**Background**

Industrial and municipal fire crews need to put water on tank, warehouse and tunnel fires without sending people close. They want a remote-controlled tracked firefighting robot that carries a powered water monitor and is fed through hoses from a pump outside.

**Goals**

- Deliver 40 L/s at 8 bar, adjustable remotely from a straight jet to a fog of at least 100°.
- Aim 150° to either side, and from 25° below level to 80° above.
- On level ground, fire at full flow with the jet level, ahead and up to 40° to either side, using no more than 70 % of the moment that holds the robot upright.
- Travel at 1.1 m/s on hard ground, turn on the spot on concrete, climb a 25° ramp and stairs, and raise either end by 120 mm.
- Work for 2.5 hours on a charge at a mean draw of 1 kW.
- Let the crew aim by hand if power fails.

**Constraints**

- When parked, at most 1.7 m long, 1.4 m wide and 1.4 m high. Dry mass at most 400 kg.
- Outdoor, wet use. Electrical enclosures sealed to IP67.
- Water arrives through two 65 mm hoses with quick couplings. The monitor's foot must match 4 inch class 150 flange drilling, and the nozzle thread is 2.5 inch NH, so that brigade spares fit.
- 48 V supply, to suit the crews' chargers. One stop button must remove power from every motion.
- Brigade workshops service it with ordinary hand tools.
- 60 robots a year. This is a premium product: reliability comes before price, but tooling must pay at this number.
- The maker is a special-vehicle builder with machining, sheet-metal, welding, finishing and assembly shops. Its suppliers cover castings, forgings, gears, heat treatment, extrusions, plastics, rubber and electronics.

## Design

## The jet sets the stance

At 8 bar water leaves at √(2 × 800,000/1,000) = 40 m/s, so 40 L/s pushes back with 40 kg/s × 40 m/s = 1.6 kN. That is half the robot's weight.

I estimate 315 kg, and allow for up to 355 kg. Tipping is worked with the lower mass and lifting with the higher, both with a central centre of gravity.

The jet axis stands 1.005 m up, so a level jet tips with 1,608 N m. On tyres 1,054 mm apart the weight holds 3,090 N × 0.527 m = 1,628 N m. That is no reserve, so the robot needs outriggers. Four tracked flippers can serve as these and also lift the robot over steps.

With the tips down, the supports reach 1,026 mm fore and aft. At 40° off ahead the critical tipping edge is 706 mm out, and the jet uses 1,457/2,182 = 67 %. Level fire straight sideways stays forbidden. The controller reads pan, tilt, flipper angles, inclination and pressure, and limits the aim.

## Layout choices

| Choice | Taken | Alternative | Why it loses |
|---|---|---|---|
| Running gear | Tyres outside the tracks, on the same axles | Tracks alone | At the same axle speed a track gives 0.762 m × 0.944 rev/s = 0.72 m/s |
| Flippers | Between hull and main track | Outside the wheels | Their drive must pass through track and wheel |
| Travel motor | Beside the axle, with a chain | In line with it | Gearbox and motor are 277 mm long and would run through the opposite half axle |
| Nozzle | Brought back over the pan axis | Straight out from the tilt joint | At least 123 mm offset: 1,600 N × 0.123 m = 197 N m on a 37 N m drive |

On flat ground the tracks hang 61 mm clear. At the crest of a 25° ramp the ground rises 114 mm between the wheels, so the tracks take over before the belly, at 120 mm, touches.

## Two motions through one corner

A solid axle drives flipper pulley, track sprocket and wheel. A 60 mm tube round it swings the flipper. Both are 42CrMo4.

When two wheels carry everything, including the downward part of a jet 20° up, each takes 2,015 N. At the inner end of the pulley's keyway, 241 mm from the tyre's centre, that makes 486 N m and about 136 MPa of bending in the 35 mm axle. Fatigue there, with the keyway's notch and the drive's torque, is still to be worked out. If one arm takes the stalled drive's 1,300 N m, the tube sees 130 MPa of shear, counting only the 49 mm circle inside its keyways.

The flipper gears are module 3, 60 and 18 teeth, 42 mm in mesh. A stall on one arm puts 1,300/0.09 = 14.4 kN on one mesh, so they are case-hardened 16MnCr5.

## What each drive must do

| Motion | Needed | Available |
|---|---|---|
| Travel, each side | 25° ramp: 3,483 N × sin 25° × 0.223 m / 2 = 164 N m | 146 × 24/17 × 0.97 = 200 N m; 390 peak |
| Flipper pair | One end: 1,180 N × 0.514 m = 606 N m; whole robot on four tips: 895, and an estimated 1,060 while they skid | 280 × 60/18 × 0.97 = 905 N m; 1,300 peak |
| Pan | Friction; the jet crosses the axis | 2 × 60 × 0.31 = 37 N m |
| Tilt | About 49 N m estimated, with water and seal | 4 × 60 × 0.31 = 74 N m |
| Spray pattern | Friction and water force, to be tested | 400 N |

One motor drives each side, and the main track turns that side's other axle. One worm-geared motor swings each flipper pair. This saves two drives but gives up moving the arms singly.

## Turning 40 L/s through two joints

Pan and tilt use the same swivel design: a 76 mm waterway, two ball bearings, a 60:1 worm and a hard end stop. The worms hold the aim without a brake, and a hand crank fits their hexagons. The level jet acts 230 mm above the middle of the pan bearings, whose rows are 37 mm apart. The loaded row takes about 369/0.037 + 800 = 10.8 kN radially, to be checked together with the water's axial thrust against its static rating.

At the nozzle a baffle leaves a ring-shaped opening. A sleeve slides 20 mm: forward it straightens the sheet of water, drawn back it releases fog.

## Materials and processes at 60 a year

| Pieces | Material | Process, and what it asks |
|---|---|---|
| Hull, lid, hood, covers | 5052-H32, mostly 3 to 6 mm | Laser, fold, weld; corner bores milled after welding, so they line up |
| Flipper and track-frame plates | 6061-T6, 5 and 6 mm | Laser; flat shapes joined by spacers |
| Monitor body, outlet elbow | A356 | Sand cast round one core; only joints and bosses machined |
| Swivels, housings, nozzle | 6061-T6 | Turned or milled; seal grooves reachable by a tool |
| Wheel hubs, track sprockets, flipper pulleys | 7075-T6 | Turned, milled, broached, hard anodised |
| Worms and their wheels | 420 stainless on phosphor bronze | Hardened worm, straight-hobbed wheel |
| Monitor's control cover | PA12 | Powder sintered; no mould to pay for |

Tracks, tyres, rims, motors, reducers, battery, drivers, bearings and hose fittings are bought.

## Power, cables and the stop

The 48 V, 60 Ah pack holds 2.88 kWh and sits low amidships. Drivers stand on 8 mm shelves whose bars lead heat to the hull walls. The stop button opens the contactor, so all seven drives lose power. Travel and flipper brakes close, and the worms lock.

The monitor's cable runs under the deck to a clip. From there 720 mm hang free, against 640 mm needed at the pan stops. Hoses couple at the rear, just behind a hood that covers the inlet.

## Building and servicing it

1. Weld, bore and coat the hull.
2. Bolt in the corner units, then the drives and electrics.
3. Fit battery, lid, rails, deck and feed pipe.
4. Add flippers, track frames and tracks.
5. Bolt on the monitor, then nozzle and wheels.

Hatches under nose and tail reach the fuse box, chains and gears. Battery and main fuse lie under the lid, and the rails and deck lie on the lid. Changing either therefore means lifting off monitor, feed pipe, hood, deck and rails. That keeps the pack low and the hull's top in one piece, but stays open until the buyer answers; the monitor's foot stands over the pack, so a refusal means a belly hatch with removable bearers for the pack, and the main fuse moved to the tail's hatch.

## Check against the brief

| Target | Verdict |
|---|---|
| 40 L/s at 8 bar; 100° fog | To be tested; opening 1,180 mm², fog expected at 110 to 120° |
| Aim | Met: the joints travel 170° each way, 30° down and 90° up. The aerial stands on the hood, 582 mm behind the pan axis, and the nozzle reaches 543 mm; on the left deck rail it would stop the nozzle dipping 25° at about 145° to the left. Low aim needs the flippers lowered, and not every aim is allowed at full flow |
| Level fire within 40°, 70 % limit | Not shown: 67 %, tips down, rests on an estimated mass and a central centre of gravity, and 32 mm nearer the edge makes 70 %. Both must be measured, and ballast added if they fall short; to be tested |
| 1.1 m/s | Met: 5.93 rad/s × 0.223 m = 1.32 m/s |
| Turn on the spot | To be tested; estimated 190 N m of 200 |
| 25° ramp; stairs | The slope alone takes 164 of 200 N m, which leaves 323 N for rolling and hose drag; that, grip and stairs to be tested |
| Raise an end 120 mm | Met: about 145 mm at 45° down |
| 2.5 hours | Met on paper for a new pack, at 87 % discharge; a cold or aged one is to be tested, and misses below 87 % of its capacity, so a larger pack or a replacement limit must be settled |
| Aim by hand | Met; the crank bypasses the aim limits, so a plate above it, glued to the control cover, tells the crew to hold the pump to 4 bar, read at the elbow's gauge, until power returns. The jet then pushes with 800 N, and at worst, 28° down to the side, tips with 800 × (1.005 × cos 28° + 0.527 × sin 28°) = 908 N m, or 56 % |
| Size | Met: 1,526 × 1,244 × 1,244 mm, flippers up, nozzle 20° up |
| 400 kg | Met by estimate; to be weighed |
| IP67 | Hull and the monitor's motor covers to be tested; missed at the monitor's control cover, which resists jets only; it needs a stiffer rim, better seals there and at the screws, and a dip test |
| Hose, flange and nozzle interfaces; 48 V | Met: two 65 mm couplings; eight 19 mm holes on 190.5 mm; 77.9 mm thread, 7.5 to the inch; 48 V pack |
| Stop button | Met |
| Ordinary tools | Met: the baffle has a slot for a 40 × 6 mm flat bar and the pipe union three milled lugs for a hammer; plain round, they would need a pin spanner and a strap wrench. Battery access is slow |
| Cost | Not costed; whether the two castings' patterns pay at 60 a year needs quotes |

Other weak spots:

- With the flippers up, a jet 20° above level uses 75 % at 315 kg. The 70 % rule then needs 24°, or a robot of 338 kg. The controller therefore keeps a full jet at 24° or more until the tips are down, and sideways even then; the angle is to be checked once mass and centre of gravity are measured.
- A level jet needs tyre friction of 1,600/3,090 = 0.52, which wet ground may not give. A pull test there must set the controller's lowest full-flow aim; if that rules out level fire, the tyres need more grip.
- Charged hoses can lie in the rear flippers' way. The breeching's inlets therefore point straight back, 140 mm apart; spread 42° outward, they would lead the hoses across the flippers' inner faces, 275 mm out, less than 200 mm behind the couplings. A dragged hose can still stray, so a guide must keep both between the flippers; its width and reach have to be worked out from a test of the hoses' bend.
- Tyres and tracks run at different speeds, so they scrub when both touch. The torque and wear this costs on stairs must be worked out; if too high, tyre and sprocket sizes must come closer.
- Wet use isn't shown for the axles, which are only blackened where water can reach them outside their seals. They need plating there.

The control cover's better sealing, the axles' plating and the hose guide are not yet in the model that follows, and must be made before release. The buyer must also say whether changing the pack or main fuse may mean stripping the deck.

design.py (build123d, millimetres) builds the pieces and their assembly, and ends with product, the parts list, where each made piece names the folder of its shop programs. Its other words: bodies: what moves as one, the first standing still; joins: how the copies of a body hold; joints: a tree, each at 0 in the pose drawn; stops: copies that meet at the end of a range; couples: gears, screws, belts and cables; rolls: how it runs on the floor; cables: drawn only; order: each copy with the way it comes from, and how far; show: about six seconds of the product at work; along: threaded on before the wire is fixed; carries: the load of its use; yearly: how many are made in a year; spec: the ratings, loads, sizes and flows of such a product; drives: what moves each axis; tools: tool points with their payload. Part 1 of 5:

FILE: design.py
"""Firefighting robot on four wheels, two tracks and four tracked flippers, with an electric monitor. The front is -x, the left side -y."""
import functools
import math
from collections import defaultdict, namedtuple

from build123d import *


# A turned section from z = start. Lands are (diameter, end) or (diameter, diameter, end); grooves are (floor diameter, from, to).
Round = namedtuple("Round", "start outer inner grooves edge", defaults=((), (), 0.5))
# A bent sheet: the corners of one skin in x and z, with the metal to their left; thickness, inside radius, and width along y.
Fold = namedtuple("Fold", "line t r width")


def sin(a):
    return math.sin(math.radians(a))


def cos(a):
    return math.cos(math.radians(a))


def polar(r, a, about=(0, 0)):
    return (about[0] + r * cos(a), about[1] + r * sin(a))


def heading(p, q):
    return math.degrees(math.atan2(q[1] - p[1], q[0] - p[0]))


def turns(line):
    """The angle by which a line of corners turns to the left at each inner corner."""
    return [(heading(q, r) - heading(p, q) + 180) % 360 - 180 for p, q, r in zip(line, line[1:], line[2:])]


def beside(line, d):
    """The same line, d further to its left."""
    ways = [heading(*line[:2])] + [heading(p, q) for p, q in zip(line, line[1:])]
    return [polar(d / cos(t / 2), w + t / 2 + 90, p) for p, w, t in zip(line, ways, [0, *turns(line), 0])]


def both_ends(half):
    """A row of points and its mirror image in x, as one row."""
    return [*half, *[(-x, z) for x, z in reversed(half) if x]]


# ---------------------------------------------------------------- standard sizes
PITCH = {3: 0.5, 4: 0.7, 5: 0.8, 6: 1, 8: 1.25, 10: 1.5, 12: 1.75, 16: 2}
TAP_DRILL = {3: 2.5, 4: 3.3, 5: 4.2, 6: 5, 8: 6.8, 10: 8.5, 12: 10.2}
CLEAR = {3: 3.4, 4: 4.5, 5: 5.5, 6: 6.6, 8: 9, 10: 11, 12: 13.5}
CAP_HEAD = {3: (5.5, 2.5), 4: (7, 3), 5: (8.5, 4), 6: (10, 5), 8: (13, 6), 10: (16, 8), 12: (18, 10)}  # ISO 4762: head, key
BUTTON_HEAD = {4: (7.6, 2.2, 2.5), 5: (9.5, 2.75, 3), 6: (10.5, 3.3, 4), 8: (14, 4.4, 5)}  # ISO 7380: head, height, key
HEXAGON = {5: (8, 3.5, 4.7), 8: (13, 5.3, 6.8), 10: (16, 6.4, 8.4), 16: (24, 10, 14.8)}  # ISO 4017 and 4032: flats, head, nut
WASHER_M8 = (16, 8.4, 1.6)  # ISO 7089
BEARINGS = {"Roller": (15, 32, 9), "Cross shaft": (25, 52, 18), "Axle": (35, 62, 14), "Flipper": (45, 58, 7), "Tube": (60, 95, 18), "Swivel": (90, 115, 13)}
KEYS = {"Gear": (14, 9, 40, 5.5), "Pulley": (10, 8, 28, 5), "Hub": (10, 8, 140, 5), "Sprocket": (10, 8, 56, 5), "Pinion": (8, 7, 63, 4), "Reducer": (8, 7, 110, 4), "Swivel": (6, 6, 20, 3.5)}  # DIN 6885 A: width, height, length, depth in the shaft
TIGHT = 0.01  # a shaft's seat over its bearing's bore, k6
EDGE_BREAK = 0.3  # on the cut edges of sheet that a hand or a cable meets, left to the programs
CORD, GLAND_W, GLAND_DEPTH = 3, 4, 2.4  # O-ring cord and its groove
LEAD_IN, LEAD_IN_ANGLE = 2, 20  # ISO 3601-2, at the mouths of the hull's bores
LEAD_IN_FLARE = LEAD_IN * sin(LEAD_IN_ANGLE) / cos(LEAD_IN_ANGLE)
O_RINGS = {"Housing": 105, "Carrier": 57, "Swivel": 83, "Nozzle": 78.5, "Cover": 65}
FACE_RING, FACE_GROOVE = (43, 1.5), (46.5, 42.5, 1.15)  # a thin O-ring between two faces: bore and cord; its groove: outside, inside, depth

# ---------------------------------------------------------------- stance
TYRE_D, AXLE_X = 446, 540
AXLE_Z = TYRE_D / 2
LEAN = {"front": 10, "rear": 7}  # the flippers lean toward the middle
FLIPPER_DOWN = 45  # lowest angle below level
PAN_X, TILT_Z, TILT = 58, 1005, 20

# ---------------------------------------------------------------- hull; sizes that end in _U are measured from the middle plane outward
HULL_U, WALL_T, BELLY_T, SPONSON_T, LID_T, FRAME_T, DOUBLER_T = 240, 6, 5, 6, 3, 10, 12
INSIDE_U = HULL_U - WALL_T
DECK_X, DECK_Z, SLOPE, SLOPE_L = 400, 468, 11.5, 278
END_X, KNEE_Z = 670, 315
BELLY_X, BELLY_Z = 625, 120
FLOOR_Z = BELLY_Z + BELLY_T
GASKET_T, GASKET_SET, FOAM_T, FOAM_SET = 2, 1.6, 3, 2  # solid and closed-cell EPDM, free and squeezed
LIMITER_D = 10  # spacers in the lid's gasket, on which its screws tighten
DECK_LINE = both_ends([polar(SLOPE_L, -SLOPE, (DECK_X, DECK_Z)), (DECK_X, DECK_Z)])
EAVES = beside(DECK_LINE, LID_T + FOAM_SET + FRAME_T)[1]
END_Z = EAVES[1] - (END_X - EAVES[0]) * sin(SLOPE) / cos(SLOPE)
LID = Fold(DECK_LINE, LID_T, 5, 2 * HULL_U)
HALF_DECK = [*DECK_LINE[:2], (0, DECK_Z)]  # frame and gasket are each two like halves
LID_GASKET = Fold(beside(HALF_DECK, LID_T), FOAM_T, 16, 2 * HULL_U)
DECK_FRAME = Fold(beside(HALF_DECK, LID_T + FOAM_SET), FRAME_T, 16, 2 * HULL_U)
BELLY = Fold(both_ends([(-END_X, END_Z), (-END_X, KNEE_Z), (-BELLY_X, BELLY_Z)]), BELLY_T, 7, 2 * INSIDE_U)
HATCH_U, HATCH_END_U, HATCH_END = 198, 218, (18, 245)  # the opening under the lid
LID_SCREWS = [(s, u) for s in (70, 165, 262) for u in (-229, 229)] + [(262, u) for u in (-115, 0, 115)]  # down the slope, across
SPONSON_X, SPONSON_U, SPONSON_KNEE, SPONSON_SLOPE = 392, 317, 389, 42
SPONSON_L = (SPONSON_U - HULL_U - SPONSON_T * sin(SPONSON_SLOPE)) / cos(SPONSON_SLOPE)  # the slope's lower edge meets the side wall
SPONSON_LOW = 165
SPONSON_TOP = polar(SPONSON_L, 180 - SPONSON_SLOPE, (SPONSON_U, SPONSON_KNEE))
SPONSON = Fold([(HULL_U, SPONSON_LOW), (SPONSON_U, SPONSON_LOW), (SPONSON_U, SPONSON_KNEE), SPONSON_TOP], SPONSON_T, 9, 2 * (SPONSON_X - SPONSON_T))
WINDOW_AT, WINDOW = (190, 335), (340, 160)  # from the hull into each sponson
LAMP_X, LAMP_UP, LAMP_RISE, LAMP_AIM, LAMP_SCREW_X = 262, 46, 36, 22, 60
LAMP = (178, 28, 26)
LAMP_BRACKET = Fold(both_ends([(-LAMP[0] / 2 - 2, LAMP_RISE + 13), (-LAMP[0] / 2 - 2, 0)]), 2, 2, 28)
HOOD_T, HOOD_Z, HOOD_X, HOOD_FOOT_X, HOOD_KNEE, HOOD_FOOT_Z = 5, 627, (574, 660), (540, 582), 460, 385
HOOD_BROW = HOOD_Z - 16
HOOD_CROWN = (160, 636)  # the flat of the roof, between its two shoulders
HOOD = Fold(both_ends([(HULL_U + HOOD_T, HOOD_FOOT_Z), (HULL_U + HOOD_T, HOOD_Z), HOOD_CROWN]), HOOD_T, 6.5, 2 * (HOOD_X[1] - HOOD_FOOT_X[0]))
HOOD_SLOTS, HOOD_SLOT, HOOD_SLOT_TURN = [(614, 88), (614, 120)], (62, 8), -28
HOOD_SCREWS = [(551, 408), (571, 397)]
STOP_AT, ISOLATOR_AT, CHARGE_AT, VENT_AT = (140, -155), (216, -185), (200, 150), (140, 60)  # on the rear slope
MONITOR_GLAND_AT, AERIAL_GLAND_AT, SENSOR_GLAND_AT = (368, 178), (335, 30), (325, 135)
LID_GLANDS = [(MONITOR_GLAND_AT, 20), (AERIAL_GLAND_AT, 12), (SENSOR_GLAND_AT, 12)]
PANEL_HOLE = 22.3  # IEC 60947-5-1, 22 mm
MASTER_AT, MASTER_THREAD = (100, 358), 40  # the battery's master switch in the tail
SERVICE, SERVICE_RIM, SERVICE_COVER_T = (290, 130), 22, 4  # a hatch under the nose and one under the tail, for fuses, chains and gears
SERVICE_SCREWS = both_ends([(150, -76), (52, -76), (156, 0), (150, 76), (52, 76)])
UNDERCUT = heading((BELLY_X, BELLY_Z), (END_X, KNEE_Z))

# ---------------------------------------------------------------- corner unit; z is the distance from the middle plane
HOUSING = Round(176, [(108, 220), (109.88, HULL_U), (146, 252), (112, 262)], [(94.98, 194), (87, 232), (94.98, 262)], [(110 - 2 * GLAND_DEPTH, 226, 226 + GLAND_W)])
HOUSING_BORE, HOUSING_PCD = 110, 130
TUBE = Round(123, [(59.96, 175), (59.96, 60 + TIGHT, 176), (60 + TIGHT, 250), (75, 264), (114, 275), (76, 281)], [(41.96, 144), (38, 148), (42.5, 252), (55, 255), (62, 281)], [(57, 127.85, 130), (65, 269, 271.15)])
TUBE_PCD, TUBE_SCREWS, NEEDLE_U, AXLE_THREAD = 96, 8, 124, 27
CHAIN_U, CHAIN_BORE, CHAIN_HUB = 90, 32, (54, 60)
AXLE = Round(60, [(CHAIN_BORE - 0.02, 120), (35, 150), (41, 255), (35 + TIGHT, 269), (35 + TIGHT, 34.97, 270), (34.97, 503)], edge=1)
AXLE_KEYS = [("Sprocket", CHAIN_BORE, CHAIN_U), ("Pulley", 35, 300), ("Hub", 35, 422)]  # key, shaft diameter, middle
MODULE, GEAR_TEETH, PINION_TEETH, BACKLASH = 3, 60, 18, 0.2
# Case-hardened teeth, 42 wide; the cross shaft's self-aligning bearings stand close beside them.
GEAR = Round(130, [(76, 132), (MODULE * (GEAR_TEETH + 2), 174), (76, 176)], [(60, 176)])
GEAR_HRC, GEAR_CASE = 60, 0.6
GEAR_KEY_U, GEAR_HOLES = 153, (61, 8, 20)  # radius, number, diameter
GEAR_WEB, GEAR_RECESS, GEAR_FILLET = 10, (45, 77), 2  # the web lies in the middle, between the radii of hub and rim
GEAR_KEYS = (0, 180)  # two shallow keys, since one 18 x 11 would cut nearly through the tube's wall
PINION = Round(100, [(44, 130), (MODULE * (PINION_TEETH + 2), 176), (38, 178)], [(25.03, 178)])  # F7, to pass the bearing's seat
GEAR_CENTRES, CROSS_ANGLE = MODULE * (GEAR_TEETH + PINION_TEETH) / 2, 135
CROSS_AT = polar(GEAR_CENTRES, CROSS_ANGLE, (AXLE_X, AXLE_Z))
CROSS_SHAFT = Round(-196, [(25 + TIGHT, -PINION.start), (28, PINION.start), (25 + TIGHT, 196)])
PINION_KEY_U = 140
CROSS_KEYS = [("Pinion", 25, -PINION_KEY_U), ("Reducer", 28, 0), ("Pinion", 25, PINION_KEY_U)]
CARRIER = Round(178, [(61, 220), (61.92, HULL_U), (86, 248)], [(51.98, 196.5), (46, 222)], [(62 - 2 * GLAND_DEPTH, 226, 226 + GLAND_W)])
CARRIER_BORE, CARRIER_PCD = 62, 74
CORNER_BORES = [((0, 0), HOUSING_BORE), ((GEAR_CENTRES, 0), CARRIER_BORE)]
CORNER_LEG, CORNER_R = 145, 10  # the corner plate stands in the belly's bend, and is welded to floor and end, which take the wheel's moment
CORNER_FOOT = beside([(BELLY_X - CORNER_LEG, BELLY_Z), (BELLY_X, BELLY_Z), polar(CORNER_LEG, UNDERCUT, (BELLY_X, BELLY_Z))], BELLY_T + CORNER_R)
SEAL_SLEEVE = Round(269, [(45, 285)], [(35, 285)])
BUSH_SLEEVE = Round(315, [(49, 318.5), (45 + TIGHT, 327), (45 + TIGHT, 44.6, 329), (44.6, 348)], [(35, 348)])
FLIPPER_SEAT = BEARINGS["Flipper"][1] - 0.02  # N7, in the outer plate
HUB = Round(408, [(60, 477), (60, 84, 489), (140, 505), (65.9, 511)], [(35, 504), (50, 511)])
END_WASHER = Round(504, [(48, 510)], [(CLEAR[12], 510)])
WHEEL_PCD = 110  # 4 x 110 wheel pattern
RIM_FACE_U, RIM_U, RIM_LIP_R, BEAD_R = 505, (441, 613), 168, 152
BEAD_GRIP = 0.7  # the tyre's wired beads are so much under the rim's seats
TYRE_U, TREAD_RIB, SIPES, SIPE_SLANT = (432, 622), 30, 54, 45

# ---------------------------------------------------------------- drives in the hull
DRIVE_PLATE_U, DRIVE_PLATE_T = 56, 10
CHAIN_PITCH, CHAIN_ROLLER, CHAIN_TEETH, CHAIN_CENTRES, CHAIN_ANGLE = 15.875, 10.16, (24, 17), 217.6, 190  # ISO 606 10B-1, 48 links
MOTOR_AT = polar(CHAIN_CENTRES, CHAIN_ANGLE, (AXLE_X, AXLE_Z))
MOTOR_PCD, GEARBOX_FRAME, GEARBOX_L, GEARBOX_PILOT = 100, 90, 102, 60
MOTOR_SLIDE, MOTOR_SLIDE_AT = 16, -4  # the gearbox slides by one pitch of the chain: 12 to tighten, 4 to slacken
JACK_LUG, JACK_LUG_X, JACK_LUG_U = (34, 80, 15), 382, 42  # its screw pushes the gearbox along the slots
REDUCER, REDUCER_CENTRES, REDUCER_NECK, REDUCER_PCD, REDUCER_SCREWS = (172, 205, 100), 75, 172, 115, (0, 180, 225, 270)
FUSE_PANEL, FUSE_PANEL_AT, FUSE_BOX_Z = (84, 165, 10), (574, 28), 217  # upright, behind the tail's hatch
BATTERY, BATTERY_Z, STRAP_X, STRAP_SCREW_U = (290, 320, 280), 141, 125, 180
PAD, PAD_SET = (30, 250, 5), 3.5  # foam lining each strap on three sides, and as squeezed
BEARER = (50, 8)  # angle: leg, wall
STRAP = Fold(both_ends([(-192, 0), (-BATTERY[1] / 2 - PAD_SET, 0), (-BATTERY[1] / 2 - PAD_SET, BATTERY[2] + PAD_SET)]), 3, 4, 36)
SHELF_BAR, SHELF_BAR_X, SHELF_BAR_Z, SHELF_SCREW_U = (30, 15), (175, 250), 254, 185  # the shelves lie bare on the bars, which lead the heat to the walls
SHELF, SHELF_X = (196, 390, 8), 256
SHELF_Z = SHELF_BAR_Z + SHELF[2]
# Bought boxes: length, width, height, distance between their two screws.
BOXES = {"Motor driver": (150, 86, 45, 164), "Converter": (74, 60, 32, 88), "Radio": (56, 60, 24, 70), "Contactor": (56, 52, 56, 70), "Fuse holder": (56, 30, 30, 70), "Bus bar": (66, 44, 26, 80),
         "Inclinometer": (50, 40, 22, 64), "Fuse box": (92, 72, 36, 106)}
SHELVES = {"front": [("Motor driver", 0, -130), ("Motor driver", 0, 130), ("Converter", -44, -48), ("Radio", 52, -48)],
           "rear": [("Motor driver", 0, -130), ("Motor driver", 0, 130), ("Contactor", 48, 58), ("Fuse holder", -48, 62), ("Bus bar", -50, -62), ("Converter", 47, -55), ("Inclinometer", -40, 0)]}
BOARD, BOARD_HOLES, BOARD_AT, BOARD_LIFT = (120, 80, 1.6), (110, 70), (-20, 36), 8
BUS_PLUGS, BRIDGE_PLUGS = [(-38, 32), (-14, 32), (22, 32)], [(-34, -32), (0, -32), (34, -32)]

# ---------------------------------------------------------------- tracks and flippers
TRACK_R, TRACK_TEETH, TRACK_PITCH = 117, 20, 38.1  # a main track has 77 pitches, a flipper's belt 82 half pitches
CORD_LINE = TRACK_TEETH * TRACK_PITCH / 2 / math.pi - TRACK_R  # the cords lie so far outside the wheels
TRACK_U, TRACK_W, TRACK_T, CLEAT, HORN_R, HORN_W = 378, 90, 10, (22, 16, 8), 11, 16
BELT_U, BELT_W, BELT_T, BELT_CLEAT, TOOTH_R, TOOTH_W = 300, 50, 8, (20, 13, 8), 5, 32
CLEAT_NOTCH = (30, 5, 4)  # two notches in each cleat of a main track: apart, width, depth
LUG, LUG_W, LUG_WAY = (16, 10, 12), 10, 11  # the row of guide lugs inside a flipper's belt: foot, crown, height; and its groove
SPROCKET, CHEEK = (Round(0, [(2 * TRACK_R, wide)], [(35, wide)]) for wide in (39, 21))
PULLEY = Round(0, [(2 * TRACK_R, 30)], [(35, 30)], [(2 * (TRACK_R - LUG[2] - 1), 15 - LUG_WAY / 2, 15 + LUG_WAY / 2)])
PULLEY_WEB, SPROCKET_WEB, CHEEK_WEB, FIXTURE_HOLES = 10, 21, 6, [(0, -23.5), (0, 23.5)]
WHEEL_RECESS, WHEEL_HOLES, POCKET_DEPTH, POCKET_R, GAP_R = (30, 106), (68, 6, 54), 18, 12.5, 5.8
PULLEY_RECESS = (30, 97)
KEY_ANGLE = {("rear", "left"): 3.4, ("rear", "right"): 3.4, ("front", "left"): 96.4}  # from the outward level, so that each wheel's gaps meet its belt's teeth
KEY_ANGLE["front", "right"] = KEY_ANGLE["front", "left"] - 360 / TRACK_TEETH
FLIPPER_L, TIP_R, PLATE_T, PLATE_INSET, FLIPPER_GAP = 513.8, 41, 6, 3, 38
FLIPPER_U = BELT_U - FLIPPER_GAP / 2
TAPER = math.degrees(math.asin((TRACK_R - TIP_R) / FLIPPER_L))
GUIDE, GUIDE_ENDS, GUIDE_HOLES, GUIDE_HOLE_IN = (25, 37.5), (90, 450), (105, 254, 374), 21
EDGE_SCREWS = [polar(s, 90 + TAPER, polar(TRACK_R - GUIDE_HOLE_IN, TAPER)) for s in GUIDE_HOLES]
JACK_AT, JACK_BOLT, TIP_TRAVEL = 384, 60, (-20, 10)  # the idler goes back to take the belt, and out to tighten it
SPACERS_AT = [*both_ends(EDGE_SCREWS), (0, 266)]
FLIPPER_WINDOWS = [[(10, 150), (66, 150), (52, 247), (10, 247)], [(9, 286), (44, 286), (33, 366), (9, 366)]]
TOP_WINDOW = both_ends([(22, 403), (13, 449)])
FLIPPER_SPACER = Round(0, [(12, FLIPPER_GAP)])
JACK_BLOCK = Round(0, [(20, FLIPPER_GAP)])
SPACER_THREAD, JACK_THREAD, IDLER_THREAD, ROLLER_THREAD = (6, 12), (6, 8), (8, 12.5), (8, 14)  # size and depth, at both ends
FORK_REACH = 80  # the tension bolt's head bears on the fork, in the top window
FORK = Fold(both_ends([(0.2 - FLIPPER_GAP / 2, FORK_REACH + 4), (0.2 - FLIPPER_GAP / 2, 0)]), 2, 2, 26)
ROLLER_SEAT = BEARINGS["Roller"][1] - 0.025  # N7, for a turning outer ring; in aluminium it stays tight to 85 C
IDLER = Round(3, [(2 * (TIP_R - TOOTH_R), 35)], [(ROLLER_SEAT, 12), (28, 26), (ROLLER_SEAT, 35)], [(2 * (TIP_R - LUG[2] - 1), (FLIPPER_GAP - LUG_WAY) / 2, (FLIPPER_GAP + LUG_WAY) / 2)])
IDLER_AXLE = Round(0, [(15 + TIGHT, 12), (19, 26), (15 + TIGHT, FLIPPER_GAP)])

# ---------------------------------------------------------------- track frames
ROLLER_R, ROLLER_PITCH, ROLLER_Z, TOP_ROLLER = 37, 121, 116, (131, 359.5)
LOW_ROLLERS = [(k * ROLLER_PITCH, ROLLER_Z) for k in range(-3, 4)]
FRAME_GAP, COMB_T = 60, 5
FRAME_U = TRACK_U - FRAME_GAP / 2
ROLLER = Round(2, [(2 * ROLLER_R, 58)], [(52, 48, 4), (ROLLER_SEAT, 13), (28, 47), (ROLLER_SEAT, 56), (48, 52, 58)], [(48, 20, 40)])
ROLLER_AXLE = Round(0, [(15 + TIGHT, 13), (19, 47), (15 + TIGHT, FRAME_GAP)])
FRAME_SPACER = Round(0, [(18, FRAME_GAP)], [(CLEAR[8], FRAME_GAP)])
TIE_SPACER = Round(0, [(14, FRAME_GAP + 2 * COMB_T)], [(CLEAR[8], FRAME_GAP + 2 * COMB_T)])
LOW_BOLTS, HIGH_BOLTS, CLAMP_BOLTS = (both_ends([at]) for at in ((71, 208), (71, 250), (14, 262)))  # about each upper roller: four into the hull's pad, two for the tensioner
TIE_AT, COMB_TIE_AT, FRAME_PAD_T = (270, 250), (230, 208), 20
EYE_AT, EYE_R, EYE_HOLE = (305, 234), 44, 38
FRAME_OUTLINE = both_ends([(88, 262), (103, 274), (159, 274), (174, 262), (400, 262), (400, 215), (352, 200), (338, 160), (318, 160), (285, 196)])
COMB_OUTLINE = both_ends([(103, 219), (103, 174), (159, 174), (159, 219), (245, 219), (282, 182), (385, 182), (385, 146)])
BRACKET_OUTLINE = both_ends([(20, 373), (22, 331), (48, 300), (48, 262), (26, 240), (26, 200)])
ROLLER_TRAVEL = (-25, 50)  # of the upper rollers: 5 of slack to lay the track on, 19 of take-up
TENSION_BLOCK, TENSION_BOLT = (50, 20, FRAME_GAP), 100  # between the brackets, on the clamp bolts; the bolt in it jacks the roller up
TENSION_BAR, TENSION_TAB, TENSION_BAR_Z = (24, FRAME_GAP - 0.6, 6), 12, 308
SIDE_COVER = both_ends([(88, 303), (112, 283), (148, 283), (176, 303), (232, 303), (262, 266), (262, 200), (215, 164), (176, 158), (121, 177), (60, 155), (0, 172)])
COVER_SCREW, COVER_LIFT, SIDE_COVER_T = (233, 248), 10, 2

# ---------------------------------------------------------------- deck and feed
RAIL, RAIL_U, RAIL_X, RAIL_SCREWS, RAIL_SINK, RAIL_SINK_D = 25, 212, 395, (-370, -222, -74, 74, 222, 370), 13, 9.5
TOP_SLOT = both_ends([(3.1, 1), (3.1, -2), (5.75, -2), (5.75, -5), (3.5, -7.5)])  # slot 6 for T-nuts
SIDE_SLOT = both_ends([(2.6, 1), (2.6, -1.8), (4.2, -1.8), (4.2, -4), (2.8, -5.5)])
AERIAL_X, AERIAL_H = 640, 390  # on the hood, behind the nozzle's reach
DECK_PLATE_X, DECK_PLATE_T, DECK_SCREW_X = 93, 5, (28, 100, 176)  # the seam, and the screws from it
PLATE_Z = DECK_Z + RAIL + DECK_PLATE_T
DECK_PLATE = Fold(both_ends([(236, -28), (236, 0)]), DECK_PLATE_T, 6.5, 200)
DECK_SEAM = 4
FOOT_BOLTS = [(-146, -32), (-146, 32), (76, -72), (76, 72)]  # from the pan axis
DECK_BEARER, BEARER_EDGE = (60, 392, RAIL - 1), 20  # its bolts stand BEARER_EDGE from the front edge
CABLE_WAY_Y, CABLE_WAY = -98, (30, 14)  # a notch under each bearer for the monitor's cable
DRAIN_Z, DRAIN_THREAD = 16, (13.16, 1.337)  # G1/4 on the riser's far side
SENSOR_AT = 92  # the pressure transmitter, G1/4, on the far side of the pipe socket
CABLE_D, CABLE_CLIP_X, CABLE_CLIP_REACH = 12, -118, 15  # the clip that ends the fixed run of the monitor's cable
COIL_R, COIL_PITCH = 7, 11  # the coiled lead to the nozzle
FOOT_T, FOOT_R, LOBE_R, TONGUE = 15, 82, 32, (168, 120)
PIPE_Z, FLANGE_Z, FLANGE_T = 572, 672, 18
FLANGE_D, FLANGE_PCD, FLANGE_HOLE, FLANGE_BOLTS = 229, 190.5, 19, 8  # ASME B16.5 4 inch class 150 drilling
RISER = Round(0, [(136, FLANGE_Z - PLATE_Z - FOOT_T - 12)], [(100, FLANGE_Z - PLATE_Z - FOOT_T - 12)])
RISER_FLANGE = Round(-FLANGE_T, [(FLANGE_D, 0)], [(136.4, -12), (100, 0)], edge=1.5)
PIPE_SOCKET = Round(38, [(106, 137)], [(85, 112), (95.4, 137)], edge=1)
FEED_PIPE = Round(112, [(95, 398)], [(85, 398)], edge=1)
UNION = Round(372, [(112, 495)], [(95, 400.5), (80, 466.5), (95, 495)], [(97, 394.5, 400.5), (97, 466.5, 472.5), (104, 412, 455)], 1)  # M95 x 2 at both ends
UNION_LUGS = (3, 68, 18, 22)  # for a hammer: number, radius, width, length
BRANCH_AT, BRANCH_U, BRANCH_DROOP, BRANCH_L, COUPLING_L = 550, 70, 15, 84, 58

# ---------------------------------------------------------------- monitor
WATERWAY, ELBOW_D, ELBOW_R, PILOT, PILOT_L = 76, 92, 56, 88, 12
SWIVEL_L, SWIVEL_D, SWIVEL_PCD, COLLAR, SOCKET_D, SOCKET_L = 104, 156, 142, 112, 126, 20
SEAL_FLOOR = PILOT - 2 * GLAND_DEPTH
SPIGOT = Round(1 - PILOT_L, [(PILOT - 0.1, 0), (COLLAR - 0.06, SOCKET_L), (97, 28), (90 + TIGHT, 85), (PILOT - 0.5, 98)], [(WATERWAY, 98)], [(SEAL_FLOOR, -8, -8 + GLAND_W), (87.6, 78, 80.65), (SEAL_FLOOR, 90, 90 + GLAND_W)])  # the jet moves the nose 0.1 of its 0.25
CASE_Z, CASE_BORES, CASE_HALF, CASE_BACK, CASE_WIDE = (22, 78), [(108, 22), (114.98, 28), (128, 41)], 66, 98, 146
SWIVEL_CAP = Round(65, [(127.95, CASE_Z[1]), (SWIVEL_D, SWIVEL_L), (PILOT - 0.1, SWIVEL_L + PILOT_L - 1)], [(114.98, 78.1), (108, 86), (PILOT, 99), (WATERWAY, SWIVEL_L + PILOT_L - 1)], [(SEAL_FLOOR, 108, 108 + GLAND_W)])
# End stops: a pin in the housing meets the head of a screw in the spigot; one screw for pan, two for tilt.
STOP_PIN, STOP_PIN_R, STOP_PIN_IN, STOP_SCREW_Z, STOP_SEAT = (10, 35), 69.5, 17, 6.5, (21, 0.5)
STOP_SCREW_ANGLES = {"pan": [0], "tilt": [-140, 0]}
PAN_STOP = math.floor(10 * (180 - math.degrees(math.asin((STOP_PIN[0] + CAP_HEAD[8][0]) / 2 / STOP_PIN_R)))) / 10
WORM_MODULE, WORM_TEETH, WORM_D, WORM_CENTRES, WORM_Z, WORM_HALF = 2, 60, 24, 72.2, 53, 18
LEAD_ANGLE = math.degrees(math.asin(WORM_MODULE / WORM_D))
LEAD = math.pi * WORM_MODULE / cos(LEAD_ANGLE)
# The hob cuts no throat: the hardened worm beds 0.15 into the bronze flanks, and then bears 6.5 wide at 350 MPa
WORM_WHEEL = Round(41, [(102, 44), (124.4, 62), (102, 65)], [(90.1, 65)], edge=0.3)  # E8, to pass the bearing's seat
WORM = Round(-88, [(15 + TIGHT, -57), (18, -WORM_HALF), (WORM_D + 2 * WORM_MODULE, WORM_HALF), (18, 57), (15 + TIGHT, 80)])
WORM_ROOT_W, WORM_BACKLASH, OVERRIDE, WORM_SOCKET = 1.35, 0.08, (12, 11), 20
MOTOR_KEY, WORM_KEYWAY, KEYWAY_RELIEF = (3, 5.2, 14), (5.4, 63), 4  # the gear motor's key: width, top, length; its way in the worm: top, end; and the hole that the way runs out in
WORM_PCD, GEARMOTOR_PCD, WORM_BORE, SPOT_FACE = 54, 32, 31.98, 80
CRANK_D, CRANK_R, CRANK_LEGS = 8, 12, (62, 58, 60)  # the hand crank that turns either worm without power
CRANK_SOCKET = Round(0, [(18, 26)], [(OVERRIDE[0], 14), (CRANK_D + 0.2, 26)])
CLIP_AT, CLIP_REACH = (-4, 36), 13
COVER_BORE, COVER_THREAD = 70, 68  # the cover's mouth closes on an O-ring, outside all of the flange's screws
MOTOR_FLANGE = Round(CASE_HALF, [(76, 69), (COVER_BORE - 0.1, 77), (COVER_THREAD, 92)], [(28, 81), (25.05, 87), (42.5, 92)], [(66, 77, 80), (COVER_BORE - 2 * GLAND_DEPTH, 71, 71 + GLAND_W)])
MOTOR_SEAT, FLANGE_SEAT, SWIVEL_HOLE, COVER_END = 87, 74, 8.5, 256
GEARMOTOR_L, ENCODER_L, SCREW_SEAL = 127, 24, (7, 4.5, 1)
MOTOR_COVER = Round(69, [(76, 99), (76, 58, 108), (58, 246), (58, 44, COVER_END)], [(COVER_BORE + 1.6, COVER_BORE, 71), (COVER_BORE, 80), (COVER_THREAD, 96), (47, 246)], [(COVER_THREAD + 1, 92, 96), *[(53, z, z + 4) for z in range(135, 242, 13)]])
WORM_SEAL = (15, 26, 7)
WORM_CAP = Round(CASE_HALF, [(64, 71), (36, 76)], [(28, 67.5), (18, 69), (WORM_SEAL[1], 76)], edge=0.3)
SWING, NECK, TOP_NECK, NECK_FLANGE = 65, 22, 28, 16
BODY_RISE = NECK + ELBOW_R * (1 + 2 * sin(SWING))
BODY_OUT = TOP_NECK + ELBOW_R * (2 * cos(SWING) - 1)
PAN_Z = TILT_Z - BODY_RISE - SWIVEL_L
INLET_H = PAN_Z - FLANGE_Z - GASKET_SET
INLET = Round(0, [(FLANGE_D, FLANGE_T), (144, SOCKET_D, FLANGE_T + 16), (SOCKET_D, INLET_H + SOCKET_L)], [(100, WATERWAY, INLET_H - PILOT_L - 6), (WATERWAY, INLET_H - PILOT_L), (PILOT, INLET_H), (COLLAR, INLET_H + SOCKET_L)], edge=1)
TILT_MOTOR_DIP = 33  # low enough for the elbow to clear the motor at 30 degrees down
TILT_TURN = 260  # the tilt spigot stands turned in its housing
TILT_STOPS = [round(TILT_TURN + screw + reach, 1) for screw, reach in zip(STOP_SCREW_ANGLES["tilt"], (-PAN_STOP, PAN_STOP - 360))]  # 30 below level and 90 above
BOSSES_Z, BOSS_Y, BOSS_D = (-40, 20), -128, 28  # from the tilt axis
RETURN, OUTLET_NECK, OUTLET_L, GAUGE_AT, GAUGE_H = 58, 19, 262, 238, 56
ELBOW_BOSSES, ELBOW_BOSS_H = (14, 72), 54  # two cast pads on top of the elbow, from the end of its first bend
OUTLET_Y = BODY_OUT + SWIVEL_L
BACK_PLATE_T, COVER_DEPTH, COVER_BEVEL, COVER_WALL = 4, 52, 14, 3
COVER_BACK = [(132, 88), (50, 96), (-35, 122), (-104, 96), (-128, 66), (-128, -42), (-92, -74), (20, -78), (100, -68), (132, -36)]
COVER_FRONT = [(132, 88), (50, 90), (-35, 93), (-104, 92), (-126, 66), (-126, -40), (-91, -72), (20, -76), (100, -66), (132, -34)]
COVER_POSTS = [(112, 70), (-104, 62), (-106, -30), (108, -28)]
PRESSURE_PLATE, PRESSURE_PLATE_AT = (100, 50, 1), (0, -25)  # on the control cover's face, above the hand crank
LEAD_GLANDS, SOCKET_X, MONITOR_BOARD_AT = [(-80, 72), (-92, -4), (94, 0)], -68, (0, 18)
DOME, DOME_SCREW, DOME_SEAT = (112, 112, 16), 28, 7  # a shallow cap on the back of the pan worm's case
NIPPLE = Round(-12, [(81.8, 0), (ELBOW_D, 12), (77.9, 42)], [(WATERWAY, 60, 30), (60, 42)], [(72, 12, 19)], 1)  # 2.5 inch NH, 7.5 threads an inch
SPIDER_Z, SPIDER_T, SPIDER_D = 46, 12, 69
SLEEVE_BORE, SLIDING_GLAND, GUIDE_RING, GUIDE_RINGS_Z = 84, 2.65, (9.5, 1.5), (156, 229)  # the sleeve slides on two PTFE rings, over a lightly squeezed O-ring
NOZZLE = Round(14, [(96, 133), (SLEEVE_BORE - 0.5, 250)], [(77.9, SPIDER_Z), (SPIDER_D + 0.25, SPIDER_Z + SPIDER_T), (60, 241), (60, 78, 250)],
               [(81.5, 37.5, SPIDER_Z), (SLEEVE_BORE - 2 * SLIDING_GLAND, 205, 205 + GLAND_W), *[(SLEEVE_BORE - 2 * GUIDE_RING[1] - 0.1, z, z + GUIDE_RING[0] + 0.2) for z in GUIDE_RINGS_Z], (91, 48, 52), (92, 124, 127)], 1)
STROKE = 20  # forward, the sleeve's bore turns the sheet of water into a straight jet; drawn back, it lets out a fog of 110 to 120 degrees
SLEEVE = Round(133 + STROKE, [(100, 213), (122, 268), (122, 116, 278)], [(SLEEVE_BORE, 271), (SLEEVE_BORE, 106, 278)], edge=1)
FOG_TEETH, FOG_SLOT = 18, (8, 6)
RING_Z, RING_D, RING_PCD = (193, 213), 134, 112
BAFFLE = Round(238, [(16, 72, 254), (72, 260)], [(10, 260)])  # leaves a ring of 1180 mm2, for 40 L/s at 8 bar
BAFFLE_SLOT = (50, 7, 5)  # in its face, for a 40 x 6 flat bar: length, width, depth
STEM = Round(SPIDER_Z - 3, [(10, SPIDER_Z + SPIDER_T), (14, BAFFLE.start), (10, 254)], grooves=[(7.8, SPIDER_Z + SPIDER_T - 2.5, SPIDER_Z + SPIDER_T), (7.8, BAFFLE.start, BAFFLE.start + 3)], edge=1)  # thread lock at both ends
ACTUATOR_R, ACTUATOR_DIP, FLAT_AT, FLAT_Z, ACTUATOR_SCREWS = 79, 18, 45, (54, 122), [(-9, 61.5), (9, 61.5)]


# ================================================================ shared features
def contour(start, lands, edge, side):
    """The corners (radius, z) of a row of lands, with their outside edges broken; side is 1 for a shaft, -1 for a bore."""
    points, z = [], start
    for k, land in enumerate(lands):
        r0, r1, end = land[0] / 2, land[-2] / 2, land[-1]
        before = side * (r0 - lands[k - 1][-2] / 2) if k else math.inf
        after = side * (r1 - lands[k + 1][0] / 2) if k + 1 < len(lands) else math.inf
        first, last = (min(edge, step) if r0 == r1 and step > 0.2 else 0 for step in (before, after))
        points += [(r0 - side * first, z), (r0, z + first), (r1, end - last), (r1 - side * last, end)]
        z = end
    return [p for k, p in enumerate(points) if not k or math.dist(p, points[k - 1]) > 1e-6]


def contours(size):
    """The outer and the inner contour of a turned section, both with z rising."""
    outer, end = contour(size.start, size.outer, size.edge, 1), size.outer[-1][-1]
    inner = contour(size.start, size.inner, size.edge, -1) if size.inner else [(0, size.start), (0, end)]
    if inner[-1][1] < end:
        inner[-2:] = [(inner[-2][0], inner[-1][1]), (0, inner[-1][1]), (0, end)]
    return outer, inner


def radius_at(points, z):
    return next(r0 + (r1 - r0) * (z - z0) / (z1 - z0) for (r0, z0), (r1, z1) in zip(points, points[1:]) if z0 <= z < z1)


def is_outer(size, groove):
    """Whether a groove is cut from outside."""
    outer, inner = (radius_at(points, (groove[1] + groove[2]) / 2) for points in contours(size))
    return not inner or groove[0] / 2 - inner > 2


def half_section(size):
    outer, inner = contours(size)
    with BuildSketch(Plane.XZ) as section:
        Polygon(*outer, *reversed(inner), align=None)
        for groove in size.grooves:
            with Locations((groove[0] / 2, groove[1])):
                Rectangle(100, groove[2] - groove[1], align=(Align.MIN if is_outer(size, groove) else Align.MAX, Align.MIN), mode=Mode.SUBTRACT)
    return section.sketch


def turned(size):
    with BuildPart() as piece:
        revolve(half_section(size), Axis.Z)
    return piece.part


def sheet_section(fold, plane=Plane.XZ):
    inner = beside(fold.line, fold.t)
    with BuildSketch(plane) as section:
        with BuildLine():
            FilletPolyline(*fold.line, radius=[fold.r + fold.t * (a > 0) for a in turns(fold.line)])
            FilletPolyline(*inner, radius=[fold.r + fold.t * (a < 0) for a in turns(fold.line)])
            Line(fold.line[0], inner[0])
            Line(fold.line[-1], inner[-1])
        make_face()
    return section.sketch


def outline(points, radius=0):
    """A face inside a row of corners, rounded."""
    area = sum(p[0] * q[1] - q[0] * p[1] for p, q in zip(points, [*points[1:], points[0]]))
    with BuildSketch() as shape:
        Polygon(*(points if area > 0 else points[::-1]), align=None)
        if radius:
            fillet(shape.vertices(), radius)
    return shape.sketch


def wraps(wheels):
    """For wheels (x, y, radius) in anticlockwise order: the angles at which a band round them meets and leaves each."""
    leave = [heading(a, b) - 90 + math.degrees(math.asin((a[2] - b[2]) / math.dist(a[:2], b[:2]))) for a, b in zip(wheels, [*wheels[1:], wheels[0]])]
    return [(leave[k - 1], leave[k - 1] + (leave[k] - leave[k - 1]) % 360) for k in range(len(wheels))]


def wrapped(wheels, more=0):
    """The face inside a band that is drawn round the wheels, grown by more."""
    arcs = [[polar(w[2] + more, a, w) for a in (on, (on + off) / 2, off)] for w, (on, off) in zip(wheels, wraps(wheels))]
    with BuildSketch() as shape:
        with BuildLine():
            for k, arc in enumerate(arcs):
                Line(arcs[k - 1][2], arc[0])
                ThreePointArc(*arc)
        make_face()
    return shape.sketch


def along(wheels, meshes, pitch, more=0):
    """Places of a band's teeth, y pointing outward. meshes: for each toothed wheel its number of teeth and the angle of one gap."""
    spans, marks, s = [], [], 0
    angles = wraps(wheels)
    for k, (w, (on, off)) in enumerate(zip(wheels, angles)):
        per_degree = math.radians(w[2] + more)
        if k in meshes:
            step, phase = 360 / meshes[k][0], meshes[k][1]
            marks += [s + (phase - on) % step * per_degree, s + (off - on - (off - phase) % step) * per_degree]
        ahead = wheels[(k + 1) % len(wheels)]
        spans.append((s, w, on, off, per_degree))
        s += (off - on) * per_degree + math.dist(polar(w[2], off, w), polar(ahead[2], off, ahead))
    places = []
    for a, b in zip(marks, [*marks[1:], marks[0] + s]):
        count = round((b - a) / pitch)
        for at in ((a + (b - a) * n / count) % s for n in range(count)):
            start, w, on, off, per_degree = [span for span in spans if span[0] <= at][-1]
            angle = min(on + (at - start) / per_degree, off)
            places.append(Location(polar(at - start - (angle - on) * per_degree, angle + 90, polar(w[2], angle, w)), angle - 90))
    return places


def gear_outline(module, teeth, helix=0, backlash=BACKLASH):
    """Involute teeth at 20 degrees, one of them on +x."""
    pitch_r = module * teeth / 2 / cos(helix)
    base, root, tip = pitch_r * cos(20), pitch_r - 1.25 * module, pitch_r + module + 0.1
    involute = lambda r: math.degrees(math.sqrt((r / base) ** 2 - 1) - math.acos(base / r))
    half = lambda r: 90 / teeth - math.degrees(backlash / 2 / pitch_r) + involute(pitch_r) - involute(max(r, base))
    radii = [max(base, root) + (tip - max(base, root)) * f for f in (0, 0.1, 0.3, 0.6, 1)]
    with BuildLine() as tooth:
        for side in (-1, 1):
            Spline(*[polar(r, side * half(r)) for r in radii])
            if root < base:
                Line(polar(root, side * half(root)), polar(base, side * half(base)))
        Line(polar(tip, -half(tip)), polar(tip, half(tip)))
        Line(polar(root, half(root)), polar(root, 360 / teeth - half(root)))
    face = Face(Wire([edge.rotate(Axis.Z, 360 * n / teeth) for n in range(teeth) for edge in tooth.edges()]))
    return face if face.normal_at().Z > 0 else -face


@functools.cache
def tapping(m, depth):
    """A blind tapped hole from z = 0 down, with the drill's run-out and point."""
    core, drilled = TAP_DRILL[m] / 2, depth + 2 * PITCH[m]
    with BuildPart() as hole:
        revolve(Plane.XZ * outline([(0, 0), (m / 2, 0), (m / 2, -depth), (core, -depth), (core, -drilled), (0, -drilled - 0.6 * core)]), Axis.Z)
    return hole.part


def key_seat(d, z, key):
    """The floor of a keyway on the +x side of a shaft along z."""
    return Plane((d / 2 - KEYS[key][3], 0, z), (0, 0, 1), (1, 0, 0))


def shaft_keyway(d, z, key):
    with BuildSketch(key_seat(d, z, key)) as slot:
        SlotOverall(KEYS[key][2], KEYS[key][0])
    return slot.sketch


def keyway_top(d, key):
    return d / 2 + KEYS[key][1] - KEYS[key][3] + 0.3


def hub_keyway(d, key):
    with BuildSketch() as slot:
        Rectangle(keyway_top(d, key), KEYS[key][0], align=(Align.MIN, Align.CENTER))
    return slot.sketch


def ring_of(pcd, count, first=0, z=0):
    return [Pos(*polar(pcd / 2, first + 360 * k / count), z) for k in range(count)]


def radial(r, z, angle=0):
    """A place on a cylinder about z, with its own z pointing outward."""
    return Rot(0, 0, angle) * Pos(r, 0, z) * Rot(0, 90, 0)


FLIP = Rot(180, 0, 0)
BASE = (Align.CENTER, Align.CENTER, Align.MIN)
TOP = (Align.CENTER, Align.CENTER, Align.MAX)
THROUGH = 600
ENDS = {"front": Rot(0, 0, 180), "rear": Rot(0, 0, 0)}
REAR_SLOPE = Pos(DECK_X, 0, DECK_Z) * Rot(0, SLOPE, 0)
LID_SCREW_PLACES = [end * REAR_SLOPE * Pos(*at) for end in ENDS.values() for at in LID_SCREWS]
RAIL_SCREW_PLACES = [Pos(x, u, DECK_Z) for u in (-RAIL_U, RAIL_U) for x in RAIL_SCREWS]
SPONSON_SLOPE_PLACE = Location(Plane((SPONSON_U, 0, SPONSON_KNEE), (0, 1, 0), (sin(SPONSON_SLOPE), 0, cos(SPONSON_SLOPE))))
LAMP_PLACES = [SPONSON_SLOPE_PLACE * Pos(x, LAMP_UP) for x in (-LAMP_X, LAMP_X)]
SOCKET_SCREW_ANGLES = {name: [360 * k / count + 22.5 for k in range(count)] for name, count in (("pan", 8), ("tilt", 4))}  # the pan socket takes the jet's whole moment
DRAIN_PLACE = radial(RISER.outer[0][0] / 2, DRAIN_Z, 90)
SENSOR_PLACE = radial(PIPE_SOCKET.outer[0][0] / 2, SENSOR_AT, 90)
CABLE_CLIP_PLACE = Pos(CABLE_CLIP_X, CABLE_WAY_Y + CABLE_CLIP_REACH, DECK_Z)
SERVICE_PLACE = Location(Plane((BELLY_X, 0, BELLY_Z), (0, 1, 0), (sin(UNDERCUT), 0, -cos(UNDERCUT)))) * Pos(0, 104)
MASTER_PLACE = Pos(0, MASTER_AT[0]) * radial(END_X, MASTER_AT[1])
BOARD_SCREWS = [(i * BOARD_HOLES[0] / 2, j * BOARD_HOLES[1] / 2) for i in (-1, 1) for j in (-1, 1)]
CLIP_PLACE = Location(Plane((CLIP_AT[0], -CASE_WIDE / 2, CLIP_AT[1]), (1, 0, 0), (0, -1, 0)))
WORM_AXIS = Location(Plane((WORM_CENTRES, 0, WORM_Z), (1, 0, 0), (0, 1, 0)))


# ================================================================ hull
def make_side_wall():
    with BuildPart() as wall:
        with BuildSketch() as flat:
            add(outline([*BELLY.line, *both_ends([EAVES])]))
            fillet(flat.vertices().filter_by_position(Axis.Y, BELLY_Z, KNEE_Z), BELLY.r + BELLY_T)
            fillet(flat.vertices().group_by(Axis.Y)[-1], DECK_FRAME.r)
            with Locations(*both_ends([WINDOW_AT])):
                RectangleRounded(*WINDOW, 25, mode=Mode.SUBTRACT)
            with Locations(Location((AXLE_X, AXLE_Z), CROSS_ANGLE), Location((-AXLE_X, AXLE_Z), 180 - CROSS_ANGLE)):
                Circle(HOUSING_BORE / 2 + 1, mode=Mode.SUBTRACT)
                with PolarLocations(HOUSING_PCD / 2, 6, 30):
                    Circle(CLEAR[8] / 2, mode=Mode.SUBTRACT)
                with Locations((GEAR_CENTRES, 0)):
                    Circle(CARRIER_BORE / 2 + 1, mode=Mode.SUBTRACT)
                    with PolarLocations(CARRIER_PCD / 2, 4, 45):
                        Circle(3, mode=Mode.SUBTRACT)
            with Locations(*HOOD_SCREWS):
                Circle(5 / 2, mode=Mode.SUBTRACT)
        extrude(amount=WALL_T)
    return wall.part


def make_belly():
    with BuildPart() as belly:
        extrude(sheet_section(BELLY), BELLY.width / 2, both=True)
        with BuildSketch(*[end * SERVICE_PLACE for end in ENDS.values()]):
            RectangleRounded(*SERVICE, 12)
        extrude(amount=-BELLY_T, mode=Mode.SUBTRACT)
        with Locations(MASTER_PLACE):
            Hole(MASTER_THREAD / 2 + 0.25, BELLY_T)
    return belly.part


def service_plate(thick, hole, opening=None):
    with BuildPart() as plate:
        with BuildSketch():
            RectangleRounded(SERVICE[0] + 2 * SERVICE_RIM, SERVICE[1] + 2 * SERVICE_RIM, 20)
            if opening:
                RectangleRounded(*opening, 12, mode=Mode.SUBTRACT)
        extrude(amount=thick)
        with Locations(*SERVICE_SCREWS):
            Hole(hole / 2)
    return plate.part


def make_service_frame():
    return service_plate(DOUBLER_T, 5, SERVICE)


def make_service_gasket():
    return service_plate(FOAM_T, LIMITER_D + 0.4, SERVICE)


def make_service_cover():
    return service_plate(SERVICE_COVER_T, 6)


def make_sponson():
    with BuildPart() as sponson:
        extrude(sheet_section(SPONSON), SPONSON.width / 2, both=True)
        with Locations(*LAMP_PLACES), GridLocations(2 * LAMP_SCREW_X, 0, 2, 1):
            Hole(4 / 2, SPONSON_T)
        with Locations(*LAMP_PLACES):
            Hole(10 / 2, SPONSON_T)
    return sponson.part


def make_sponson_end():
    with BuildPart() as end:
        with BuildSketch() as flat:
            add(outline([*SPONSON.line, (HULL_U, SPONSON_TOP[1])]))
            fillet(flat.vertices().group_by(Axis.X)[-1], SPONSON.r + SPONSON_T)
        extrude(amount=SPONSON_T)
    return end.part


def hatch_rim(fold, hole):
    with BuildPart() as rim:
        extrude(sheet_section(fold), fold.width / 2, both=True)
        Box(2 * (DECK_X + 2 * HATCH_END[0]), 2 * HATCH_U, THROUGH, align=BASE, mode=Mode.SUBTRACT)
        with BuildSketch(REAR_SLOPE * Pos(sum(HATCH_END) / 2, 0)):
            RectangleRounded(HATCH_END[1] - HATCH_END[0], 2 * HATCH_END_U, 10)
        extrude(amount=-30, mode=Mode.SUBTRACT)
        with Locations(*LID_SCREW_PLACES, *RAIL_SCREW_PLACES):
            Hole(hole / 2, 30)
    return rim.part


def make_deck_frame():
    return hatch_rim(DECK_FRAME, 5)


def make_lid_gasket():
    return hatch_rim(LID_GASKET, LIMITER_D + 0.4)


def make_lid():
    with BuildPart() as lid:
        extrude(sheet_section(LID), LID.width / 2, both=True)
        with Locations(*LID_SCREW_PLACES, *RAIL_SCREW_PLACES):
            Hole(6.5 / 2, LID_T)
        with Locations(REAR_SLOPE):
            with Locations(STOP_AT, ISOLATOR_AT, CHARGE_AT):
                Hole(PANEL_HOLE / 2, LID_T)
            with Locations(VENT_AT):
                Hole(12.3 / 2, LID_T)
        for at, m in LID_GLANDS:
            with Locations((*at, DECK_Z)):
                Hole((m + 0.3) / 2, LID_T)
        with Locations(CABLE_CLIP_PLACE):
            Hole(CLEAR[5] / 2, LID_T)
    return lid.part


def make_corner_plate():
    """x runs from the axle to the cross shaft; the upper face lies on the side wall."""
    with BuildPart() as plate:
        with BuildSketch(Rot(0, 0, -CROSS_ANGLE) * Pos(-AXLE_X, -AXLE_Z)):
            add(wrapped([(*CROSS_AT, CARRIER_PCD / 2 + 12), *[(*at, CORNER_R) for at in CORNER_FOOT]]))
        extrude(amount=DOUBLER_T)
        for at, d in CORNER_BORES:
            with Locations((*at, DOUBLER_T)):
                CounterSinkHole(d / 2, d / 2 + LEAD_IN_FLARE, counter_sink_angle=2 * LEAD_IN_ANGLE)
        with PolarLocations(HOUSING_PCD / 2, 6, 30):
            Hole(8 / 2)
        with Locations((GEAR_CENTRES, 0)), PolarLocations(CARRIER_PCD / 2, 4, 45):
            Hole(5 / 2)
    return plate.part


def make_mirrored_corner_plate():
    with BuildPart() as plate:
        mirror(make_corner_plate(), Plane.XZ)
    return plate.part


def make_drive_plate():
    (mx, mz), (cx, cz) = MOTOR_AT, CROSS_AT
    with BuildPart() as plate:
        with BuildSketch():
            add(outline([(mx - 62, FLOOR_Z), (cx + 72, FLOOR_Z), (cx + 72, cz + 14), (cx - 72, cz + 14), (mx + 30, mz + 50), (mx - 62, mz + 50)], 3))
            with Locations((cx - 5, cz + 15)):
                SlotCenterToCenter(30, 58, rotation=90, mode=Mode.SUBTRACT)
            with Locations(*[polar(REDUCER_PCD / 2, a, CROSS_AT) for a in REDUCER_SCREWS]):
                Circle(5, mode=Mode.SUBTRACT)
            with Locations((mx + MOTOR_SLIDE_AT, mz)):
                SlotCenterToCenter(MOTOR_SLIDE, GEARBOX_PILOT + 1, mode=Mode.SUBTRACT)
                Rectangle(CHAIN_BORE + 3, 60, align=(Align.CENTER, Align.MIN), mode=Mode.SUBTRACT)
                with Locations(*ring_of(MOTOR_PCD, 4, 45)):
                    SlotCenterToCenter(MOTOR_SLIDE, CLEAR[8], mode=Mode.SUBTRACT)
            with Locations((AXLE_X, AXLE_Z)):  # room to slide the sprocket on
                Circle(67, mode=Mode.SUBTRACT)
        extrude(amount=DRIVE_PLATE_T)
    return plate.part

def make_jack_lug():
    """x is the distance from the middle plane."""
    with BuildPart() as lug:
        with Locations((DRIVE_PLATE_U, FLOOR_Z)):
            Box(*JACK_LUG, align=(Align.MAX, Align.MIN, Align.MIN))
        chamfer(lug.edges().filter_by(Axis.Z).group_by(Axis.Y)[-1].sort_by(Axis.X)[0], 10)
        with Locations((JACK_LUG_U, MOTOR_AT[1])):
            Hole(10 / 2)
    return lug.part


def make_fuse_panel():
    with BuildPart() as panel:
        with Locations((0, FLOOR_Z)):
            Box(*FUSE_PANEL, align=(Align.CENTER, Align.MIN, Align.MIN))
        fillet(panel.edges().filter_by(Axis.Z).group_by(Axis.Y)[-1], 10)
        with Locations((0, FUSE_BOX_Z)), GridLocations(0, BOXES["Fuse box"][3], 1, 2):
            Hole(4 / 2)
    return panel.part


def make_frame_pad():
    with BuildPart() as pad:
        with BuildSketch():
            for ends in (LOW_BOLTS, *zip(LOW_BOLTS, HIGH_BOLTS)):
                add(wrapped([(*at, 14) for at in ends]))
        extrude(amount=FRAME_PAD_T)
        with Locations(*LOW_BOLTS, *HIGH_BOLTS):
            Hole(8 / 2)
    return pad.part


def make_battery_bearer():
    leg, wall = BEARER
    with BuildPart() as bearer:
        extrude(Plane.XZ * outline([(0, 0), (leg, 0), (leg, wall), (wall, wall), (wall, leg), (0, leg)]), INSIDE_U, both=True)
        with Locations((BATTERY[0] / 2 + wall - STRAP_X, 0)), GridLocations(0, 2 * STRAP_SCREW_U, 1, 2):
            Hole(6 / 2)
    return bearer.part


def make_battery_strap():
    with BuildPart() as strap:
        extrude(sheet_section(STRAP), STRAP.width / 2, both=True)
        with GridLocations(2 * STRAP_SCREW_U, 0, 2, 1):
            Hole(7.5 / 2)
    return strap.part


def make_shelf_bar():
    with BuildPart() as bar:
        Box(SHELF_BAR[0], 2 * INSIDE_U, SHELF_BAR[1])
        with GridLocations(0, 2 * SHELF_SCREW_U, 1, 2):
            Hole(6 / 2)
    return bar.part


def shelf(end):
    with BuildPart() as plate:
        with BuildSketch():
            RectangleRounded(*SHELF[:2], 6)
        extrude(amount=SHELF[2])
        with Locations(*[(x - SHELF_X, u) for x in SHELF_BAR_X for u in (-SHELF_SCREW_U, SHELF_SCREW_U)]):
            Hole(7 / 2)
        for box, x, y in SHELVES[end]:
            with Locations((x, y)), GridLocations(BOXES[box][3], 0, 2, 1):
                Hole(4 / 2)
        if end == "front":
            with Locations(BOARD_AT), Locations(*BOARD_SCREWS):
                Hole(3 / 2)
    return plate.part


def make_front_shelf():
    return shelf("front")


def make_rear_shelf():
    return shelf("rear")


def make_control_board():
    with BuildPart() as board:
        Box(*BOARD, align=BASE)
        with Locations(*BOARD_SCREWS):
            Hole(3.2 / 2)
    return board.part


def make_lamp_bracket():
    with BuildPart() as bracket:
        extrude(sheet_section(LAMP_BRACKET), LAMP_BRACKET.width / 2, both=True)
        fillet(bracket.edges().filter_by(Axis.X).group_by(Axis.Z)[-1], 10)
        Hole(15 / 2)
        with GridLocations(2 * LAMP_SCREW_X, 0, 2, 1):
            Hole(CLEAR[4] / 2)
        with Locations(radial(0, LAMP_RISE)):
            Hole(CLEAR[6] / 2)
    return bracket.part


def make_inlet_hood():
    (x0, x1), (f0, f1), brow = HOOD_X, HOOD_FOOT_X, HOOD_BROW
    with BuildPart() as hood:
        extrude(sheet_section(HOOD, Plane.YZ.offset(x0)), HOOD.width / 2, both=True)
        cheek = [(f0, HOOD_FOOT_Z), (f1, HOOD_FOOT_Z), (f1, HOOD_KNEE), (x1, brow), (x1, HOOD_CROWN[1] + 1), (x0, HOOD_CROWN[1] + 1), (x0, brow), (f0, HOOD_KNEE)]
        extrude(Plane.XZ * outline(cheek), THROUGH, both=True, mode=Mode.INTERSECT)
        fillet(hood.edges().filter_by(Axis.Y).group_by(Axis.Z)[0], 5)
        with BuildSketch(Plane.XY.offset(HOOD_CROWN[1])):
            with Locations(*[Location((x, side * y), side * HOOD_SLOT_TURN) for x, y in HOOD_SLOTS for side in (-1, 1)]):
                SlotOverall(*HOOD_SLOT)
        extrude(amount=-HOOD.t, mode=Mode.SUBTRACT)
        with Locations((AERIAL_X, 0, HOOD_CROWN[1])):
            Hole(6 / 2, HOOD.t)
        with Locations(Plane.XZ), Locations(*HOOD_SCREWS):
            Hole(3, THROUGH)
    return hood.part


# ================================================================ corner units and flipper drives
def make_corner_housing():
    with BuildPart() as housing:
        revolve(half_section(HOUSING), Axis.Z)
        with PolarLocations(HOUSING_PCD / 2, 6, 30):
            Hole(CLEAR[8] / 2, THROUGH)
    return housing.part


def make_flipper_tube():
    with BuildPart() as tube:
        revolve(half_section(TUBE), Axis.Z)
        for angle in GEAR_KEYS:
            extrude(Rot(0, 0, angle) * shaft_keyway(60, GEAR_KEY_U, "Gear"), 10, mode=Mode.SUBTRACT)
        with PolarLocations(TUBE_PCD / 2, TUBE_SCREWS):
            Hole(8 / 2, THROUGH)
    return tube.part


def make_axle():
    with BuildPart() as axle:
        revolve(half_section(AXLE), Axis.Z)
        for key, d, z in AXLE_KEYS:
            extrude(shaft_keyway(d, z, key), 10, mode=Mode.SUBTRACT)
        with Locations(Pos(0, 0, AXLE.outer[-1][-1]), Pos(0, 0, AXLE.start) * FLIP):
            add(tapping(12, AXLE_THREAD), mode=Mode.SUBTRACT)
    return axle.part


def make_flipper_gear():
    with BuildPart() as gear:
        revolve(half_section(GEAR), Axis.Z)
        with BuildSketch(Plane.XZ):
            with Locations((sum(GEAR_RECESS) / 2, GEAR_KEY_U)), GridLocations(0, THROUGH + GEAR_WEB, 1, 2):
                RectangleRounded(GEAR_RECESS[1] - GEAR_RECESS[0], THROUGH, GEAR_FILLET)
        revolve(axis=Axis.Z, mode=Mode.SUBTRACT)
        extrude(gear_outline(MODULE, GEAR_TEETH), THROUGH, mode=Mode.INTERSECT)
        for angle in GEAR_KEYS:
            extrude(Rot(0, 0, angle) * hub_keyway(60, "Gear"), THROUGH, mode=Mode.SUBTRACT)
        with PolarLocations(*GEAR_HOLES[:2]):
            Hole(GEAR_HOLES[2] / 2, THROUGH)
    return gear.part
